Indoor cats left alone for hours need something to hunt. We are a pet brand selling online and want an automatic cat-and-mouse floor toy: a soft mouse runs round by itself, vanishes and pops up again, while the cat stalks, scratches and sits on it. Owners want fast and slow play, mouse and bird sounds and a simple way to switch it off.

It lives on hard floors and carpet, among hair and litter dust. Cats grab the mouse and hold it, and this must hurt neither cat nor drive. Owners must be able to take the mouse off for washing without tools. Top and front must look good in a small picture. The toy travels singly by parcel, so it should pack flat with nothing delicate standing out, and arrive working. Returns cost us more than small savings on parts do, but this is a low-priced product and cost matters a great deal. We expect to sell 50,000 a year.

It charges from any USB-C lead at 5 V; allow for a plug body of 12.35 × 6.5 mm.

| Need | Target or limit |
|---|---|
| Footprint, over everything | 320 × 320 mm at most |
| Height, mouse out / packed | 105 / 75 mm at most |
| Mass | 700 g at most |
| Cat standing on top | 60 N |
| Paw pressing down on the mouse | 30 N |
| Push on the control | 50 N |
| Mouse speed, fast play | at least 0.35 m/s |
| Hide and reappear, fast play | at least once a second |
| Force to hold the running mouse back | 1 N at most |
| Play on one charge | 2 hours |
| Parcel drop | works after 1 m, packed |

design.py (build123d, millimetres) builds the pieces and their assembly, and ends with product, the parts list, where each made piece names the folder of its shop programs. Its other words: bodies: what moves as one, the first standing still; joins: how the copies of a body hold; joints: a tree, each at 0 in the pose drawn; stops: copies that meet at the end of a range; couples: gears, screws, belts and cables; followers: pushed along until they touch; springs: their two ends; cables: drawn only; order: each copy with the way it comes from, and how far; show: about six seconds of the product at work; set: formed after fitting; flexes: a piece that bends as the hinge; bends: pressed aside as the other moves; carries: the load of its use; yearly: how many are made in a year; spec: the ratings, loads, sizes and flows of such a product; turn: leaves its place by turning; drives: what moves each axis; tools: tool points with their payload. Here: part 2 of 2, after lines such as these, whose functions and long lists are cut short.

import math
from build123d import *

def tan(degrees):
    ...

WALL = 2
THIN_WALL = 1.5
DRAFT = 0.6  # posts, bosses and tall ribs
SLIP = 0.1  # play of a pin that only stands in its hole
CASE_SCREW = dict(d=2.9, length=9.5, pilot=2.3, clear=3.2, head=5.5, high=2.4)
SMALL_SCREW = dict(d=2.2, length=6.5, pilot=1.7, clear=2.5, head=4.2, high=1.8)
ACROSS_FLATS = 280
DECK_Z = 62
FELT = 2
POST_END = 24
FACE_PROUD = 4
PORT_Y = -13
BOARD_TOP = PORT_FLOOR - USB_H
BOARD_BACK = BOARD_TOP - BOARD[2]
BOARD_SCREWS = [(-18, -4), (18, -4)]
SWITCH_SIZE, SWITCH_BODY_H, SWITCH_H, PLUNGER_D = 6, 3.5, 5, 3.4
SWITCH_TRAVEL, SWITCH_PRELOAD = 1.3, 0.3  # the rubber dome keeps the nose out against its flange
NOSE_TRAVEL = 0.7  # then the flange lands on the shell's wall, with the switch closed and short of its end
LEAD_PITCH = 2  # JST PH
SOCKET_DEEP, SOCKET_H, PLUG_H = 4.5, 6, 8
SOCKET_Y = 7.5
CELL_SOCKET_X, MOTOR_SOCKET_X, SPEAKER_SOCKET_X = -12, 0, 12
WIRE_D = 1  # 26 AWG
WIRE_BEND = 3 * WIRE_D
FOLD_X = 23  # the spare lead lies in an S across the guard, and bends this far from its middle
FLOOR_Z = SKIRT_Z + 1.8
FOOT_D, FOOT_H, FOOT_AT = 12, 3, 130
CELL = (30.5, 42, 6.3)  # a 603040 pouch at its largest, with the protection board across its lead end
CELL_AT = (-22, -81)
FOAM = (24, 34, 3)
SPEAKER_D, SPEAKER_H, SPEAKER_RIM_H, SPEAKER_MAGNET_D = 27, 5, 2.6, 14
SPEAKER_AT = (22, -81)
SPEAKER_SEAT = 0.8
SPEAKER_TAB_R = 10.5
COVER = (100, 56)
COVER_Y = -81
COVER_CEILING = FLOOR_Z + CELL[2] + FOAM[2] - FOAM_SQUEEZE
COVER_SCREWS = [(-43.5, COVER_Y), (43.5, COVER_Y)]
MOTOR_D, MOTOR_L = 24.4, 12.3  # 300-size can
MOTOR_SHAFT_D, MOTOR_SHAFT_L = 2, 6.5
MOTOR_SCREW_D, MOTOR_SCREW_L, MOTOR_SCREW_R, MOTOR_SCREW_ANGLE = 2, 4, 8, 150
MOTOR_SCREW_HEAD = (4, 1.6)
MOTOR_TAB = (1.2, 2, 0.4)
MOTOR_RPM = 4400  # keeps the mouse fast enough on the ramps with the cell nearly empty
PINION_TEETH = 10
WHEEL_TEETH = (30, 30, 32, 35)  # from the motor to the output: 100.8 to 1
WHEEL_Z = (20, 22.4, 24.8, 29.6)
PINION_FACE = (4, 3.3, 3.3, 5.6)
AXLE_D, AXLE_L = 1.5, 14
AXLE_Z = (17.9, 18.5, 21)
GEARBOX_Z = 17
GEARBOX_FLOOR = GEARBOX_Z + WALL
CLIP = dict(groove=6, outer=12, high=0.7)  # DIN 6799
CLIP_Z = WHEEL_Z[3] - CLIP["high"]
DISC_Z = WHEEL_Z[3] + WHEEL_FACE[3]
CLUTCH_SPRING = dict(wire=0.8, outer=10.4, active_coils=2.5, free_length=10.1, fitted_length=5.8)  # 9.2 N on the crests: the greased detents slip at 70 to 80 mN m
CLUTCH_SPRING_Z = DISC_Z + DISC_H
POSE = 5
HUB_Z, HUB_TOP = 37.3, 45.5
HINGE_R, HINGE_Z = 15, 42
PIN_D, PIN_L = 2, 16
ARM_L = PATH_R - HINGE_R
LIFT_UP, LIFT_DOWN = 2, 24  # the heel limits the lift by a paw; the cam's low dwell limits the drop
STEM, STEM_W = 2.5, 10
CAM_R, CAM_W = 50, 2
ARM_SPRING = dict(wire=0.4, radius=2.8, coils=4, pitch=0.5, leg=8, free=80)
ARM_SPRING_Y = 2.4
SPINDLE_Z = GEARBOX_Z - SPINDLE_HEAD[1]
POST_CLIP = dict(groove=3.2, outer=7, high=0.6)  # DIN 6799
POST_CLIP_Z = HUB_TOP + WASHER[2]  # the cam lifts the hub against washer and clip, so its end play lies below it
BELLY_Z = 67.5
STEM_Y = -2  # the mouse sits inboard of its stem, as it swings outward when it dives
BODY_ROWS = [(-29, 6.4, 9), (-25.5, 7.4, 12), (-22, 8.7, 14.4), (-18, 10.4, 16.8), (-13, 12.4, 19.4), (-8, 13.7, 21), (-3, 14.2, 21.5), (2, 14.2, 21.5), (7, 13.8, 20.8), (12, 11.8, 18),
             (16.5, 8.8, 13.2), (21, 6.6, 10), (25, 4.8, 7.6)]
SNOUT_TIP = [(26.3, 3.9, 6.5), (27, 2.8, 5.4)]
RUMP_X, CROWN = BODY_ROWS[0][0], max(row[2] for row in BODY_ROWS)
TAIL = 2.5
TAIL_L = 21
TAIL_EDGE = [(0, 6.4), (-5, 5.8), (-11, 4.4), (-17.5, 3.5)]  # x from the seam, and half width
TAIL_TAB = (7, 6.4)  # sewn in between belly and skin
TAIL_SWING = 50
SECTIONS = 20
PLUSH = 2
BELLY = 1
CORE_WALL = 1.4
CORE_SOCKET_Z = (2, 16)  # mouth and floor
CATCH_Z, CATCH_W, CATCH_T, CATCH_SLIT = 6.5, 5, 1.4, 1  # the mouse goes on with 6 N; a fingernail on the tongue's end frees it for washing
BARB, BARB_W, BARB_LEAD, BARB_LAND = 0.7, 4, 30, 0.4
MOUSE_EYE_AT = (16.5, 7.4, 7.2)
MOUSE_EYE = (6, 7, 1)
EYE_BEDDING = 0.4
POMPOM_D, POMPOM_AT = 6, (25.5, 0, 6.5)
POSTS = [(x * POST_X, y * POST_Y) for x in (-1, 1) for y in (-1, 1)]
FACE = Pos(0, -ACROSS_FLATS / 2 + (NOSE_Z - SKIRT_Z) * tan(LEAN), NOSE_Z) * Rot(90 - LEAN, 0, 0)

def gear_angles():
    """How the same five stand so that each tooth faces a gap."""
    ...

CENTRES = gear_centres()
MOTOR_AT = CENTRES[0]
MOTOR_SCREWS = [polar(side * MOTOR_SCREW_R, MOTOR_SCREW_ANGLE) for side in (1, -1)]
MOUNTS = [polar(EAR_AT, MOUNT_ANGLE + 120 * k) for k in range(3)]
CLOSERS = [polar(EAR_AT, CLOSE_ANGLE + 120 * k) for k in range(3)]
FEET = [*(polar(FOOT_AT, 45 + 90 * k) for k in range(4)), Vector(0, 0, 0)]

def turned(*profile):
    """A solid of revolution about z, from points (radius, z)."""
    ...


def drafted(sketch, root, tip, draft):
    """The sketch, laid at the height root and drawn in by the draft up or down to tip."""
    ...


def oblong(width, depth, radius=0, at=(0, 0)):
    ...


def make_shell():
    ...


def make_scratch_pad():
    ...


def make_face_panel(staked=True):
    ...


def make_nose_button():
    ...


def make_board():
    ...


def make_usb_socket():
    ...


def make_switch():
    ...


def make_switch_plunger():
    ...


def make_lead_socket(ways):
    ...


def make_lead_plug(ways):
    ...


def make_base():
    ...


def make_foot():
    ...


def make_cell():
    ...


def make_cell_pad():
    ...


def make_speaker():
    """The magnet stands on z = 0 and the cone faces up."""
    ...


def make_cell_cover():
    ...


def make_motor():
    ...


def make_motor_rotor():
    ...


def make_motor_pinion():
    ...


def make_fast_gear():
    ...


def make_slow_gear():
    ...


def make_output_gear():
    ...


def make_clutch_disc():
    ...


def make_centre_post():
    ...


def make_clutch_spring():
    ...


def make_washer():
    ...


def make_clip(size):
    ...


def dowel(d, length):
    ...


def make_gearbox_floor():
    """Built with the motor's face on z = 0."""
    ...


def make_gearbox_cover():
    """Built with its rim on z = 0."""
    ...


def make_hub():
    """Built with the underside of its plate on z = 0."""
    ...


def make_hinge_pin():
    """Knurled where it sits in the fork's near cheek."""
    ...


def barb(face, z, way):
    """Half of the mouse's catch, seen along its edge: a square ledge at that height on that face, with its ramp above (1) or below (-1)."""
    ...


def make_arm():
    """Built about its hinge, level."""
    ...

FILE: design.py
def make_arm_spring():
    """Wound about z. One leg presses on the arm's ledge, the other on the hub's."""
    wire, radius, pitch, leg = (ARM_SPRING[k] for k in ("wire", "radius", "pitch", "leg"))
    with BuildPart() as spring:
        with BuildLine() as path:
            coil = Helix(pitch, pitch * ARM_SPRING["coils"], radius)
        with BuildSketch(Plane(coil @ 0, z_dir=coil % 0)):
            Circle(wire / 2)
        sweep(path=path.line, is_frenet=True)
        for end, way in ((0, -1), (1, 1)):
            with BuildSketch(Plane(coil @ end, z_dir=coil % end * way)):
                Circle(wire / 2)
            extrude(amount=leg)
    return spring.part


# Mouse


def inset_rows(rows, inset):
    """Rows at even steps along the body, that far under its surface."""
    curve = Edge.make_spline([Vector(row) for row in rows])
    rows = [tuple(curve @ (k / SECTIONS)) for k in range(SECTIONS + 1)]
    near = [(rows[max(k - 1, 0)], rows[min(k + 1, len(rows) - 1)]) for k in range(len(rows))]
    return [(row[0], *(row[i] - inset * math.hypot(1, (b[i] - a[i]) / (b[0] - a[0])) for i in (1, 2))) for row, (a, b) in zip(rows, near)]


def hump(rows, inset=0):
    """A smooth body with a flat belly, lofted through half ellipses."""
    sections = []
    for x, half, high in inset_rows(rows, inset):
        arch = [(x, half * math.cos(math.radians(a)), high * math.sin(math.radians(a))) for a in range(0, 181, 15)]
        sections.append(Wire([Edge.make_spline([Vector(p) for p in arch], [Vector(0, 0, 1), Vector(0, 0, -1)], parameters=list(range(13))), Edge.make_line(arch[-1], arch[0])]))
    return Solid.make_loft(sections)


def between(x0, x1, z, draft):
    """A block from x0 to x1 that stands on z, with drafted ends."""
    return drafted(oblong(x1 - x0, 60, at=((x0 + x1) / 2, 0)), z, 30, draft)


def make_mouse_skin():
    with BuildPart() as skin:
        add(hump(BODY_ROWS + SNOUT_TIP))
        add(hump(BODY_ROWS, PLUSH), mode=Mode.SUBTRACT)
    return skin.part


def tail_outline():
    """Cut flat, with a tab that lies inside the rump as the seam's allowance."""
    with BuildSketch() as sketch:
        with BuildLine():
            left, right = (Spline(*[(x, side * y) for x, y in TAIL_EDGE]) for side in (1, -1))
            ThreePointArc(left @ 1, (-TAIL_L, 0), right @ 1)
            Line(left @ 0, right @ 0)
        make_face()
        with Locations((TAIL_TAB[0] / 2 - 1, 0)):
            RectangleRounded(TAIL_TAB[0] + 2, TAIL_TAB[1], 1)
    return sketch.sketch


def make_mouse_tail():
    with BuildPart() as tail:
        extrude(tail_outline(), TAIL, dir=(0, 0, 1))
    return tail.part


def core_body(inset, floor=BELLY):
    """What lies that far inside the mouse's core, which ends short of the tail's tab."""
    return hump(BODY_ROWS, PLUSH + inset) & between(RUMP_X + TAIL_TAB[0] + 0.5 + inset, BODY_ROWS[-1][0] - 0.5 - inset, floor, 2)


def catch_window():
    """The steel that forms the catch's hook comes down through the crown, which the plush covers."""
    wide = STEM + BARB + 1.5 * SLIP
    grown = 2 * (CROWN - CATCH_Z) * tan(DRAFT)
    return drafted(oblong(CATCH_W + grown, wide + grown, at=(0, STEM_Y - (wide - STEM - SLIP) / 2)), CROWN, CATCH_Z, DRAFT)


def make_mouse_core():
    """The hollow form under the plush"""
    mouth, floor = CORE_SOCKET_Z
    tongue = STEM_Y - STEM / 2 - BARB - SLIP
    grown = 2 * (floor - mouth) * tan(DRAFT)
    with BuildPart() as core:
        add(core_body(0))
        add(core_body(CORE_WALL, BELLY - 0.5), mode=Mode.SUBTRACT)
        with BuildPart():
            # Socket for the stem, hanging from the crown, with a gap in one side
            add(drafted(oblong(STEM_W + 2 * (CORE_WALL + grown), STEM + 2 * (CORE_WALL + grown), 1, (0, STEM_Y)), CROWN, mouth, DRAFT))
            add(drafted(oblong(CATCH_W + 2 * CATCH_SLIT + grown, STEM, at=(0, STEM_Y - STEM / 2 - 1)), mouth, floor, DRAFT), mode=Mode.SUBTRACT)
            add(drafted(oblong(STEM_W + SLIP + grown, STEM + SLIP + grown, at=(0, STEM_Y)), mouth, floor, DRAFT), mode=Mode.SUBTRACT)
            # In the gap, a tongue whose hook snaps under the stem's barb
            with BuildSketch(Plane.YZ):
                Polygon((tongue, mouth), (tongue, CROWN), (tongue - CATCH_T - 0.2, CROWN), (tongue - CATCH_T + 0.3, mouth), align=None)
            extrude(amount=CATCH_W / 2, both=True)
            add(hump(BODY_ROWS, PLUSH + CORE_WALL / 2), mode=Mode.INTERSECT)
        add(catch_window(), mode=Mode.SUBTRACT)
        with BuildSketch(Plane.YZ):
            add(barb(tongue, CATCH_Z, -1))
        extrude(amount=CATCH_W / 2, both=True)
    return core.part


def belly_outline():
    """Closes the core from below, with a hole for the stem and the catch"""
    side = [(x, half) for x, half, high in inset_rows(BODY_ROWS, PLUSH + 0.1)]
    side[-1] = (side[-1][0] - 0.2, side[-1][1])
    with BuildSketch() as sketch:
        with BuildLine():
            Spline(*side)
            Spline(*[(x, -y) for x, y in side])
            for x, y in (side[0], side[-1]):
                Line((x, y), (x, -y))
        make_face()
        with Locations((0, STEM_Y - (BARB + CATCH_T) / 2)):
            RectangleRounded(STEM_W + 1, STEM + BARB + CATCH_T + 1, 0.5, mode=Mode.SUBTRACT)
    return sketch.sketch


def make_mouse_belly():
    with BuildPart() as belly:
        extrude(belly_outline(), BELLY, dir=(0, 0, 1))
    return belly.part


def eye_outline():
    with BuildSketch() as sketch:
        width, height = MOUSE_EYE[:2]
        Polygon((1.8 - width / 2, 1.8 - height / 2), (width / 2 - 1.8, 1.8 - height / 2), (0, height / 2 - 1.8), align=None)
        offset(amount=1.8)
    return sketch.sketch


def make_mouse_eye():
    with BuildPart() as eye:
        extrude(eye_outline(), MOUSE_EYE[2], dir=(0, 0, 1))
    return eye.part


def eye_place(side):
    """An eye lies on the head, bedded in the pile."""
    back = hump(BODY_ROWS + SNOUT_TIP).faces().sort_by(SortBy.AREA)[-1]
    spot = back.closest_points(Vertex(MOUSE_EYE_AT[0], side * MOUSE_EYE_AT[1], MOUSE_EYE_AT[2]))[0]
    out = back.normal_at(spot)
    return Plane(spot - out * EYE_BEDDING, x_dir=Vector(0, 0, 1).cross(out), z_dir=out).location


def make_mouse_nose():
    """A pompom, flattened where it is glued to the snout."""
    with BuildPart() as nose:
        Sphere(POMPOM_D / 2)
        add(hump(BODY_ROWS + SNOUT_TIP).moved(Pos(-Vector(POMPOM_AT))), mode=Mode.SUBTRACT)
    return nose.part


# Screws


def pan_screw(d, length, head, high, point):
    """A pan head with a cross recess; its origin is under the head."""
    tip = [(0.1 * d, -length), (d / 2, 0.8 * d - length)] if point else [(d / 2 - 0.25, -length), (d / 2, 0.25 - length)]
    with BuildPart() as screw:
        add(turned((0, -length), *tip, (d / 2, 0), (head / 2, 0), (head / 2, 0.55 * high), (head / 3, high), (0, high)))
        with BuildSketch(Plane.XY.offset(high)):
            for turn in (0, 90):
                Rectangle(head / 2, head / 8, rotation=turn)
        extrude(amount=-0.6 * high, mode=Mode.SUBTRACT)
    return screw.part


def tapping_screw(size):
    return pan_screw(size["d"], size["length"], size["head"], size["high"], point=True)


# Places
HUB = Rot(0, 0, POSE - 90)
ARM = HUB * Pos(HINGE_R, 0, HINGE_Z)
MOUSE = ARM * Pos(ARM_L + STEM_Y, 0, BELLY_Z - HINGE_Z) * Rot(0, 0, 90)
SEAM = MOUSE * Pos(RUMP_X, 0, BELLY)
TAIL_DROOP = math.degrees(math.asin((BELLY_Z + BELLY - DECK_Z - FELT) / TAIL_L))  # its tip lies on the felt
ANGLES = gear_angles()
MOTOR = Pos(MOTOR_AT) * Pos(0, 0, GEARBOX_Z)
SPRING = ARM * Plane((0, ARM_SPRING_Y + ARM_SPRING["pitch"] * ARM_SPRING["coils"], 0), x_dir=(0, 0, -1), z_dir=(0, -1, 0)).location


def gear_place(stage):
    return Pos(CENTRES[stage + 1]) * Pos(0, 0, WHEEL_Z[stage]) * Rot(0, 0, ANGLES[stage + 1])


def socket_place(x):
    return FACE * Pos(x, SOCKET_Y, BOARD_BACK) * Rot(0, 180, 0)


if __name__ == "__main__":
    small_screw, case_screw = tapping_screw(SMALL_SCREW), tapping_screw(CASE_SCREW)
    motor_screw = pan_screw(MOTOR_SCREW_D, MOTOR_SCREW_L, *MOTOR_SCREW_HEAD, point=False)
    fast_gear, axle, foot, eye = make_fast_gear(), dowel(AXLE_D, AXLE_L), make_foot(), make_mouse_eye()
    socket, plug = make_lead_socket(2), make_lead_plug(2)
    assembly = Compound(children=[
        Location() * make_base(),  # Base-1
        Location() * make_shell(),  # Shell-1
        Pos(0, 0, DECK_Z) * make_scratch_pad(),  # Scratch pad-1
        *[Pos(x, y, POST_END - WALL) * Rot(180, 0, 0) * case_screw for x, y in POSTS],  # Case screw
        *[Pos(at) * Pos(0, 0, FOOT_H) * foot for at in FEET],  # Foot
        FACE * make_face_panel(),  # Face panel-1
        FACE * make_nose_button(),  # Nose button-1
        FACE * Pos(0, 0, BOARD_BACK) * make_board(),  # Board-1
        FACE * Pos(0, PORT_Y, BOARD_TOP) * make_usb_socket(),  # USB socket-1
        FACE * Pos(0, 0, BOARD_TOP) * make_switch(),  # Switch-1
        FACE * Pos(0, 0, BOARD_TOP) * make_switch_plunger(),  # Switch plunger-1
        socket_place(CELL_SOCKET_X) * make_lead_socket(3),  # Cell socket-1
        socket_place(CELL_SOCKET_X) * make_lead_plug(3),  # Cell plug-1
        *[socket_place(x) * socket for x in (MOTOR_SOCKET_X, SPEAKER_SOCKET_X)],  # Lead socket
        *[socket_place(x) * plug for x in (MOTOR_SOCKET_X, SPEAKER_SOCKET_X)],  # Lead plug
        *[FACE * Pos(x, y, BOARD_BACK) * Rot(180, 0, 0) * small_screw for x, y in BOARD_SCREWS],  # Board screw
        Pos(*CELL_AT, FLOOR_Z) * make_cell(),  # Cell-1
        Pos(*CELL_AT, COVER_CEILING - FOAM[2]) * make_cell_pad(),  # Cell pad-1
        Pos(*SPEAKER_AT, FLOOR_Z + SPEAKER_SEAT + SPEAKER_H) * Rot(180, 0, 0) * make_speaker(),  # Speaker-1
        Pos(0, COVER_Y, FLOOR_Z) * make_cell_cover(),  # Cell cover-1
        *[Pos(x, y, COVER_CEILING + THIN_WALL) * small_screw for x, y in COVER_SCREWS],  # Cover screw
        Pos(0, 0, GEARBOX_Z) * make_gearbox_floor(),  # Gearbox floor-1
        Pos(0, 0, GEARBOX_FLOOR) * make_gearbox_cover(),  # Gearbox cover-1
        *[Pos(at) * Pos(0, 0, GEARBOX_FLOOR + THIN_WALL) * small_screw for at in CLOSERS],  # Gearbox screw
        *[Pos(at) * Pos(0, 0, GEARBOX_FLOOR) * small_screw for at in MOUNTS],  # Mounting screw
        MOTOR * make_motor(),  # Motor-1
        MOTOR * make_motor_rotor(),  # Motor rotor-1
        *[Pos(MOTOR_AT + at) * Pos(0, 0, GEARBOX_FLOOR) * motor_screw for at in MOTOR_SCREWS],  # Motor screw
        MOTOR * Pos(0, 0, MOTOR_SHAFT_L - PINION_FACE[0]) * Rot(0, 0, ANGLES[0]) * make_motor_pinion(),  # Motor pinion-1
        *[Pos(at) * Pos(0, 0, z) * axle for at, z in zip(CENTRES[1:], AXLE_Z)],  # Axle
        *[gear_place(stage) * fast_gear for stage in (0, 1)],  # Fast gear
        gear_place(2) * make_slow_gear(),  # Slow gear-1
        gear_place(3) * make_output_gear(),  # Output gear-1
        Pos(0, 0, SPINDLE_Z) * make_centre_post(),  # Centre post-1
        HUB * Pos(0, 0, DISC_Z) * make_clutch_disc(),  # Clutch disc-1
        Pos(0, 0, CLUTCH_SPRING_Z) * make_clutch_spring(),  # Clutch spring-1
        Pos(0, 0, CLIP_Z) * make_clip(CLIP),  # Clip-1
        Pos(0, 0, HUB_TOP) * make_washer(),  # Thrust washer-1
        Pos(0, 0, POST_CLIP_Z) * make_clip(POST_CLIP),  # Post clip-1
        HUB * Pos(0, 0, HUB_Z) * make_hub(),  # Hub-1
        ARM * Pos(0, PIN_L / 2, 0) * Rot(90, 0, 0) * make_hinge_pin(),  # Hinge pin-1
        ARM * make_arm(),  # Arm-1
        SPRING * make_arm_spring(),  # Arm spring-1
        MOUSE * make_mouse_core(),  # Mouse core-1
        MOUSE * make_mouse_belly(),  # Mouse belly-1
        MOUSE * make_mouse_skin(),  # Mouse skin-1
        SEAM * Rot(0, -TAIL_DROOP, 0) * make_mouse_tail(),  # Mouse tail-1
        *[MOUSE * eye_place(side) * eye for side in (-1, 1)],  # Mouse eye
        MOUSE * Pos(POMPOM_AT) * make_mouse_nose(),  # Mouse nose-1
    ])


def point(place, x=0, y=0, z=0):
    return list((place * Pos(x, y, z)).position)


def way(place, x=0, y=0, z=0):
    return list((place * Pos(x, y, z)).position - place.position)


def copies(name, count):
    return [f"{name}-{k + 1}" for k in range(count)]


def lead(x, finish, *onward):
    """One wire from its plug, in an S down the guard and in under the cell cover, then through the onward points.
    The seven wires are taped side by side into one band, creased at both bends, which folds only along the front wall, between the guard's sides.
    It is some 155 mm long up to the cover, so the plugs go in with the shell stood on its face, and stay in when it is lifted right off."""
    start = point(FACE, x, SOCKET_Y, BOARD_BACK - PLUG_H)
    y, top = start[1] + WIRE_BEND + WIRE_D * sum(other > x for other in WIRE_XS), start[2] - 0.2
    r = (top - WIRE_Z) / 4
    through = [(start, way(FACE, z=-1)), *([([x, y - WIRE_BEND, top], BACK)] if y - start[1] > WIRE_BEND + 1.5 else []), ([x + WIRE_BEND, y, top], RIGHT)]
    for side, z in ((1, top), (-1, top - 2 * r)):
        through += [([side * FOLD_X, y, z], [side, 0, 0]), ([side * (FOLD_X + r), y, z - r], DOWN), ([side * FOLD_X, y, z - 2 * r], [-side, 0, 0])]
    through += [([x - WIRE_BEND, y, WIRE_Z], RIGHT), ([x, y + WIRE_BEND, WIRE_Z], BACK), ([x, COVER_Y - COVER[1] / 2 + 2 * THIN_WALL, WIRE_Z], BACK)]
    through += [(at, BACK) for at in onward]
    return {"d": WIRE_D, "finish": finish, "through": [["frame", list(at), heading] for at, heading in through]}


UP, DOWN, BACK, RIGHT = [0, 0, 1], [0, 0, -1], [0, 1, 0], [1, 0, 0]
WIRE_Z = FLOOR_Z + WIRE_D / 2
CELL_WIRES, MOTOR_WIRES, SPEAKER_WIRES = ([x + (k - (ways - 1) / 2) * LEAD_PITCH for k in range(ways)] for x, ways in ((CELL_SOCKET_X, 3), (MOTOR_SOCKET_X, 2), (SPEAKER_SOCKET_X, 2)))
WIRE_XS = CELL_WIRES + MOTOR_WIRES + SPEAKER_WIRES
SPEAKER_BACK = FLOOR_Z + SPEAKER_SEAT + SPEAKER_RIM_H
GREEN, BLACK, NATURAL = "#b9dc4c plastic", "black plastic", "#f0ece0 plastic"
SMALL = "TAPPING 2.2x6.5"
MOTOR_NAME = f"DC motor 300 size with knurled shaft, 3.7 V 0.6 W, {MOTOR_RPM} rpm, 0.48 A stalled"
SWITCH_NAME = "long-travel tactile switch 6x6x5 with rubber dome, 3.5 N, closes after 0.7 of its 1.3 mm travel"
MOUSE_COPIES = ["Mouse core-1", "Mouse belly-1", "Mouse skin-1", "Mouse nose-1", *copies("Mouse eye", 2)]
GEAR_BODIES = ["rotor", "first gear", "second gear", "third gear"]

product = {
    "name": "Automatic mouse chase cat toy",
    "yearly": 50000,
    "pieces": {
        "Base": {"folder": "base", "material": "ABS", "finish": BLACK},
        "Shell": {"folder": "shell", "material": "ABS", "finish": GREEN},
        "Scratch pad": {"folder": "scratch_pad", "material": "felt", "finish": "#2b2a2c felt"},
        "Face panel": {"folder": "face_panel", "material": "ABS", "finish": GREEN, "set": True},
        "Nose button": {"folder": "nose_button", "material": "ABS", "finish": GREEN},
        "Board": {"folder": "board", "material": "FR4", "finish": "green"},
        "Cell pad": {"folder": "cell_pad", "material": "foam", "finish": "dark grey foam"},
        "Cell cover": {"folder": "cell_cover", "material": "ABS", "finish": BLACK},
        "Gearbox floor": {"folder": "gearbox_floor", "material": "acetal (POM)", "finish": BLACK},
        "Gearbox cover": {"folder": "gearbox_cover", "material": "acetal (POM)", "finish": BLACK},
        "Motor pinion": {"folder": "motor_pinion", "material": "acetal (POM)", "finish": NATURAL},
        "Fast gear": {"folder": "fast_gear", "material": "acetal (POM)", "finish": NATURAL},
        "Slow gear": {"folder": "slow_gear", "material": "acetal (POM)", "finish": NATURAL},
        "Output gear": {"folder": "output_gear", "material": "acetal (POM)", "finish": NATURAL},
        "Centre post": {"folder": "centre_post", "material": "cold-heading steel C10C", "finish": "nickel"},
        "Clutch disc": {"folder": "clutch_disc", "material": "PA6", "finish": NATURAL},
        "Clutch spring": {"folder": "clutch_spring", "material": "spring steel", "finish": "steel"},
        "Hub": {"folder": "hub", "material": "acetal (POM)", "finish": BLACK},
        "Arm": {"folder": "arm", "material": "acetal (POM)", "finish": BLACK},
        "Arm spring": {"folder": "arm_spring", "material": "spring steel", "finish": "steel"},
        "Mouse core": {"folder": "mouse_core", "material": "ABS", "finish": "white plastic"},
        "Mouse belly": {"folder": "mouse_belly", "material": "fabric", "finish": "#f6efe8 fabric"},
        "Mouse skin": {"folder": "mouse_skin", "material": "fabric", "finish": "#f6efe8 fabric"},
        "Mouse tail": {"folder": "mouse_tail", "material": "fabric", "finish": "#f6efe8 fabric"},
        "Mouse eye": {"folder": "mouse_eye", "material": "felt", "finish": "#c4202e felt"},
        "Mouse nose": {"bought": "felt pompom 6 mm", "material": "felt", "finish": "#c4202e felt", "grams": 0.05},
        "Motor": {"bought": MOTOR_NAME, "material": "steel", "finish": "zinc steel", "grams": 21.5,
                  "threads": [{"male": False, "d": MOTOR_SCREW_D, "pitch": 0.4, "from": list(at), "to": [at.X, at.Y, -2.5]} for at in MOTOR_SCREWS]},
        "Motor rotor": {"bought": MOTOR_NAME, "material": "steel", "finish": "steel", "grams": 0.5},
        "Cell": {"bought": "lithium polymer cell 603040, 3.7 V 700 mAh, with protection circuit and NTC thermistor", "finish": "aluminium", "grams": 14},
        "Speaker": {"bought": "speaker 27 mm, 8 ohm 0.5 W", "finish": "zinc steel", "grams": 5},
        "USB socket": {"bought": "USB-C receptacle GT-USB-7051A, upright, 5 V 3 A", "material": "stainless steel 304", "finish": "dark grey steel", "grams": 0.7},
        "Switch": {"bought": SWITCH_NAME, "finish": BLACK, "grams": 0.25},
        "Switch plunger": {"bought": SWITCH_NAME, "finish": BLACK, "grams": 0.05},
        "Cell socket": {"bought": "JST B3B-PH-K socket, 2 A", "material": "PA6", "finish": NATURAL, "grams": 0.2},
        "Cell plug": {"bought": "JST PHR-3 plug, 2 A", "material": "PA6", "finish": NATURAL, "grams": 0.2},
        "Lead socket": {"bought": "JST B2B-PH-K socket, 2 A", "material": "PA6", "finish": NATURAL, "grams": 0.15},
        "Lead plug": {"bought": "JST PHR-2 plug, 2 A", "material": "PA6", "finish": NATURAL, "grams": 0.15},
        "Axle": {"bought": "ISO2338 1.5x14"},
        "Hinge pin": {"bought": "knurled pin 2x16", "material": "steel", "finish": "steel", "grams": 0.4},
        "Thrust washer": {"bought": "NYLON M4"},
        "Clip": {"bought": "DIN6799 6"},
        "Post clip": {"bought": "DIN6799 3.2"},
        "Foot": {"bought": "FOOT 12x3"},
        "Case screw": {"bought": "TAPPING 2.9x9.5"},
        "Motor screw": {"bought": "ISO7045 M2x4"},  # ordered with a locking patch, which is not drawn
        **{name: {"bought": SMALL} for name in ("Board screw", "Cover screw", "Gearbox screw", "Mounting screw")},
    },

    "bodies": {
        "frame": ["Base-1"],
        # The output gear turns with the hub only until a paw holds the mouse and the clutch slips
        "hub": ["Hub-1", "Output gear-1", "Clutch disc-1", "Clutch spring-1", "Clip-1", "Hinge pin-1", "Arm spring-1"],
        "arm": ["Arm-1", *MOUSE_COPIES],
        "tail": ["Mouse tail-1"],
        "rotor": ["Motor rotor-1", "Motor pinion-1"],
        "first gear": ["Fast gear-1"],
        "second gear": ["Fast gear-2"],
        "third gear": ["Slow gear-1"],
        "button": ["Nose button-1"],
        "plunger": ["Switch plunger-1"],
    },
    "joins": [
        ["Scratch pad-1", "Shell-1", "glue"],
        ["Face panel-1", "Shell-1", "stake"],
        *[[foot, "Base-1", "glue"] for foot in copies("Foot", len(FEET))],
        *[[part, "Board-1", "solder"] for part in ("USB socket-1", "Switch-1", "Cell socket-1", *copies("Lead socket", 2))],
        # The plugs are held by their contacts and friction ribs, and pull out by hand
        ["Cell plug-1", "Cell socket-1", "press"],
        *[[plug, socket, "press"] for plug, socket in zip(copies("Lead plug", 2), copies("Lead socket", 2))],
        ["Cell pad-1", "Cell cover-1", "glue"],
        ["Speaker-1", "Base-1", "glue"],
        ["Motor pinion-1", "Motor rotor-1", "press"],
        ["Hinge pin-1", "Hub-1", "press"],
        *[[pin, "Gearbox floor-1", "press"] for pin in ("Centre post-1", *copies("Axle", 3))],
        ["Mouse core-1", "Arm-1", "snap"],
        ["Mouse belly-1", "Mouse core-1", "glue"],
        ["Mouse skin-1", "Mouse core-1", "glue"],
        *[["Mouse tail-1", cloth, "sew"] for cloth in ("Mouse skin-1", "Mouse belly-1")],
        *[[patch, "Mouse skin-1", "glue"] for patch in ("Mouse nose-1", *copies("Mouse eye", 2))],
    ],
    "joints": [
        {"name": "turn", "type": "hinge", "on": "frame", "moves": "hub", "at": [0, 0, HUB_Z], "axis": UP},
        {"name": "lift", "type": "hinge", "on": "hub", "moves": "arm", "at": point(ARM), "axis": way(ARM, y=-1), "range": [-LIFT_DOWN, LIFT_UP]},
        # The plush tail bends all along its length, and also sideways
        {"name": "tail", "type": "hinge", "on": "arm", "moves": "tail", "at": point(SEAM), "axis": way(MOUSE, y=1), "range": [-TAIL_SWING, TAIL_SWING], "flexes": "Mouse tail-1"},
        *[{"name": name, "type": "hinge", "on": "frame", "moves": name, "at": [at.X, at.Y, z], "axis": UP} for name, at, z in zip(GEAR_BODIES, CENTRES, (GEARBOX_Z, *WHEEL_Z))],
        {"name": "press", "type": "slide", "on": "frame", "moves": "button", "at": point(FACE, z=FACE_PROUD), "axis": way(FACE, z=-1), "range": [0, NOSE_TRAVEL]},
        {"name": "switch", "type": "slide", "on": "frame", "moves": "plunger", "at": point(FACE, z=BOARD_TOP + SWITCH_BODY_H), "axis": way(FACE, z=-1), "range": [0, SWITCH_TRAVEL - SWITCH_PRELOAD]},
    ],
    "stops": [
        {"joint": "lift", "at": LIFT_UP, "between": ["Arm-1", "Hub-1"]},
        {"joint": "press", "at": 0, "between": ["Nose button-1", "Face panel-1"]},
        {"joint": "press", "at": NOSE_TRAVEL, "between": ["Nose button-1", "Shell-1"]},
    ],
    "couples": [
        {"follows": "third gear", "drive": "turn", "ratio": -WHEEL_TEETH[3] / PINION_TEETH, "between": ["Slow gear-1", "Output gear-1"]},
        {"follows": "second gear", "drive": "third gear", "ratio": -WHEEL_TEETH[2] / PINION_TEETH, "between": ["Fast gear-2", "Slow gear-1"]},
        {"follows": "first gear", "drive": "second gear", "ratio": -WHEEL_TEETH[1] / PINION_TEETH, "between": ["Fast gear-1", "Fast gear-2"]},
        {"follows": "rotor", "drive": "first gear", "ratio": -WHEEL_TEETH[0] / PINION_TEETH, "between": ["Motor pinion-1", "Fast gear-1"]},
    ],
    "followers": [
        {"joint": "lift", "between": ["Arm-1", "Base-1"], "toward": -1},
        {"joint": "switch", "between": ["Switch plunger-1", "Nose button-1"], "toward": -1},
        # The plush tail drags on the felt, and hangs from its seam in the openings and under the bridges, whose edges brush it aside
        {"joint": "tail", "between": ["Mouse tail-1", "Scratch pad-1"], "toward": -1},
    ],
    "bends": [["Mouse tail-1", "Shell-1"]],
    "springs": [{"copy": "Arm spring-1", "from": ["hub", point(SPRING, ARM_SPRING["radius"], -ARM_SPRING["leg"])],
                 "to": ["arm", point(SPRING, ARM_SPRING["radius"], ARM_SPRING["leg"], ARM_SPRING["pitch"] * ARM_SPRING["coils"])]},
                {"copy": "Clutch spring-1", "from": ["hub", [0, 0, CLUTCH_SPRING_Z]], "to": ["hub", [0, 0, CLUTCH_SPRING_Z + CLUTCH_SPRING["fitted_length"]]]}],
    # 0.45 mN m at the motor, 100.8 to 1, two thirds of it through the four stages. The ramps take 15 mN m greased and 20 dry, and the clutch sets the peak.
    # The speed is that on the dwells; it falls by a tenth on the ramps.
    "drives": [{"joint": "turn", "by": ["Motor-1", "Motor rotor-1"], "rated": 0.03, "peak": 0.08, "speed": 253}],
    "tools": [{"on": "Mouse core-1", "at": point(MOUSE, z=10), "payload_kg": 0.006}],
    # Rails: VBUS, 5 V 0.3 A from the USB-C socket to the charger; VBAT, 3.7 V 0.73 A peak from the protected cell through the resettable fuse F1, on three wires with its thermistor.
    # Motor: transistor Q2 (5 A) on VBAT, one way only, so that the mouse always runs nose first; 0.48 A stalled, red and black pair through the cam wall.
    # Speaker: transistor Q1 on VBAT, 0.2 A, white pair.
    # Nose button: SW1 on the board, to the controller U2, which steps through the four modes and off, where Q2 cuts the motor. No brake, encoder or fan.
    # The tape round the seven wires is not drawn
    "cables": [
        *[lead(x, finish, [x, CELL_AT[1] - CELL[1] / 2, WIRE_Z + WIRE_D]) for x, finish in zip(CELL_WIRES, ("red plastic", BLACK, "yellow plastic"))],
        *[lead(x, finish, [x, -CAM_R, WIRE_Z], [x, MOTOR_AT.Y - MOTOR_D / 2 - 0.75 * MOTOR_TAB[1], GEARBOX_Z - MOTOR_L + 1.5]) for x, finish in zip(MOTOR_WIRES, ("red plastic", BLACK))],
        *[lead(x, "white plastic", [x + 5, SPEAKER_AT[1] - SPEAKER_D / 2 - 1, SPEAKER_BACK + 0.7], [x + 6, SPEAKER_AT[1] - SPEAKER_TAB_R, SPEAKER_BACK + WIRE_D / 2]) for x in SPEAKER_WIRES],
    ],
    "order": [
        {"put": ["Base-1"]},
        {"group": "gearbox", "steps": [
            {"put": ["Gearbox floor-1"]},
            {"put": ["Centre post-1"], "from": DOWN, "travel": 50},
            {"group": "motor", "steps": [{"put": ["Motor-1", "Motor rotor-1"]}, {"put": ["Motor pinion-1"], "from": UP, "travel": 10}]},
            {"put": ["@motor"], "from": DOWN, "travel": 20},
            {"put": copies("Motor screw", 2), "from": UP, "travel": 15},
            {"put": copies("Axle", 3), "from": UP, "travel": 15},
            *[{"put": [gear], "from": UP, "travel": 20} for gear in ("Fast gear-1", "Fast gear-2", "Slow gear-1")],
            {"put": ["Gearbox cover-1"], "from": UP, "travel": 45},
            {"put": copies("Gearbox screw", 3), "from": UP, "travel": 30}]},
        {"put": ["@gearbox"], "from": UP, "travel": 40},
        {"put": copies("Mounting screw", 3), "from": UP, "travel": 40},
        {"put": ["Cell-1", "Speaker-1"], "from": UP, "travel": 50},
        {"group": "cover", "steps": [{"put": ["Cell cover-1"]}, {"put": ["Cell pad-1"], "from": DOWN, "travel": 20}]},
        {"put": ["@cover"], "from": UP, "travel": 60},
        {"put": copies("Cover screw", 2), "from": UP, "travel": 45},
        {"group": "swing", "steps": [
            {"put": ["Hub-1"]},
            *[{"put": [part], "from": DOWN, "travel": 20} for part in ("Clutch spring-1", "Clutch disc-1", "Output gear-1")],
            {"put": ["Clip-1"], "from": [-1, 0, 0], "travel": 15},
            {"group": "sprung arm", "steps": [{"put": ["Arm-1"]}, {"put": ["Arm spring-1"], "from": way(ARM, y=1), "travel": 10}]},
            {"put": ["@sprung arm"], "from": UP, "travel": 20},
            {"put": ["Hinge pin-1"], "from": way(ARM, y=1), "travel": 20}]},
        {"put": ["@swing"], "from": UP, "travel": 40},
        {"put": ["Thrust washer-1"], "from": UP, "travel": 20},
        {"put": ["Post clip-1"], "from": [-1, 0, 0], "travel": 15},
        {"group": "top", "steps": [
            {"put": ["Shell-1"]},
            {"put": ["Scratch pad-1"], "from": UP, "travel": 20},
            {"group": "face", "steps": [{"put": ["Face panel-1"]}, {"put": ["Nose button-1"], "from": way(FACE, z=-1), "travel": 15}]},
            {"put": ["@face"], "from": way(FACE, z=1), "travel": 20},
            {"group": "electronics", "steps": [
                {"put": ["Board-1"]},
                {"put": ["USB socket-1"], "from": way(FACE, z=1), "travel": 10},
                {"put": ["Switch-1", "Switch plunger-1"], "from": way(FACE, z=1), "travel": 10},
                {"put": ["Cell socket-1", *copies("Lead socket", 2)], "from": way(FACE, z=-1), "travel": 10}]},
            {"put": ["@electronics"], "from": way(FACE, z=-1), "travel": 20},
            {"put": copies("Board screw", 2), "from": way(FACE, z=-1), "travel": 20},
            {"put": ["Cell plug-1", *copies("Lead plug", 2)], "from": way(FACE, z=-1), "travel": 15}]},
        {"put": ["@top"], "from": UP, "travel": 90},
        {"put": copies("Case screw", 4), "from": DOWN, "travel": 40},
        {"put": copies("Foot", len(FEET)), "from": DOWN, "travel": 10},
        {"group": "mouse", "steps": [
            {"put": ["Mouse core-1"]},
            {"group": "underside", "steps": [{"put": ["Mouse belly-1"]}, {"put": ["Mouse tail-1"], "from": UP, "travel": 10}]},
            {"put": ["@underside"], "from": DOWN, "travel": 10},
            {"put": ["Mouse skin-1"], "from": UP, "travel": 30},
            {"put": ["Mouse eye-1"], "from": way(MOUSE, y=-1), "travel": 15},
            {"put": ["Mouse eye-2"], "from": way(MOUSE, y=1), "travel": 15},
            {"put": ["Mouse nose-1"], "from": UP, "travel": 25}]},
        {"put": ["@mouse"], "from": UP, "travel": 25},
    ],
    "show": [
        {"move": {"press": NOSE_TRAVEL}, "seconds": 0.3},
        {"move": {"press": 0}, "seconds": 0.3},
        {"move": {"turn": 720}, "seconds": 5.4, "steady": True},
    ],
    "carries": [{"on": ["Scratch pad-1"], "newtons": 60}],
    "spec": {"size": [ACROSS_FLATS, ACROSS_FLATS, None], "grams": 515, "volts": 3.7, "watts": 1.21, "run_hours": 2,
             "loads": [{"on": "Mouse core-1", "newtons": 30, "way": DOWN}, {"on": "Nose button-1", "newtons": 50, "way": way(FACE, z=-1)}]},
}
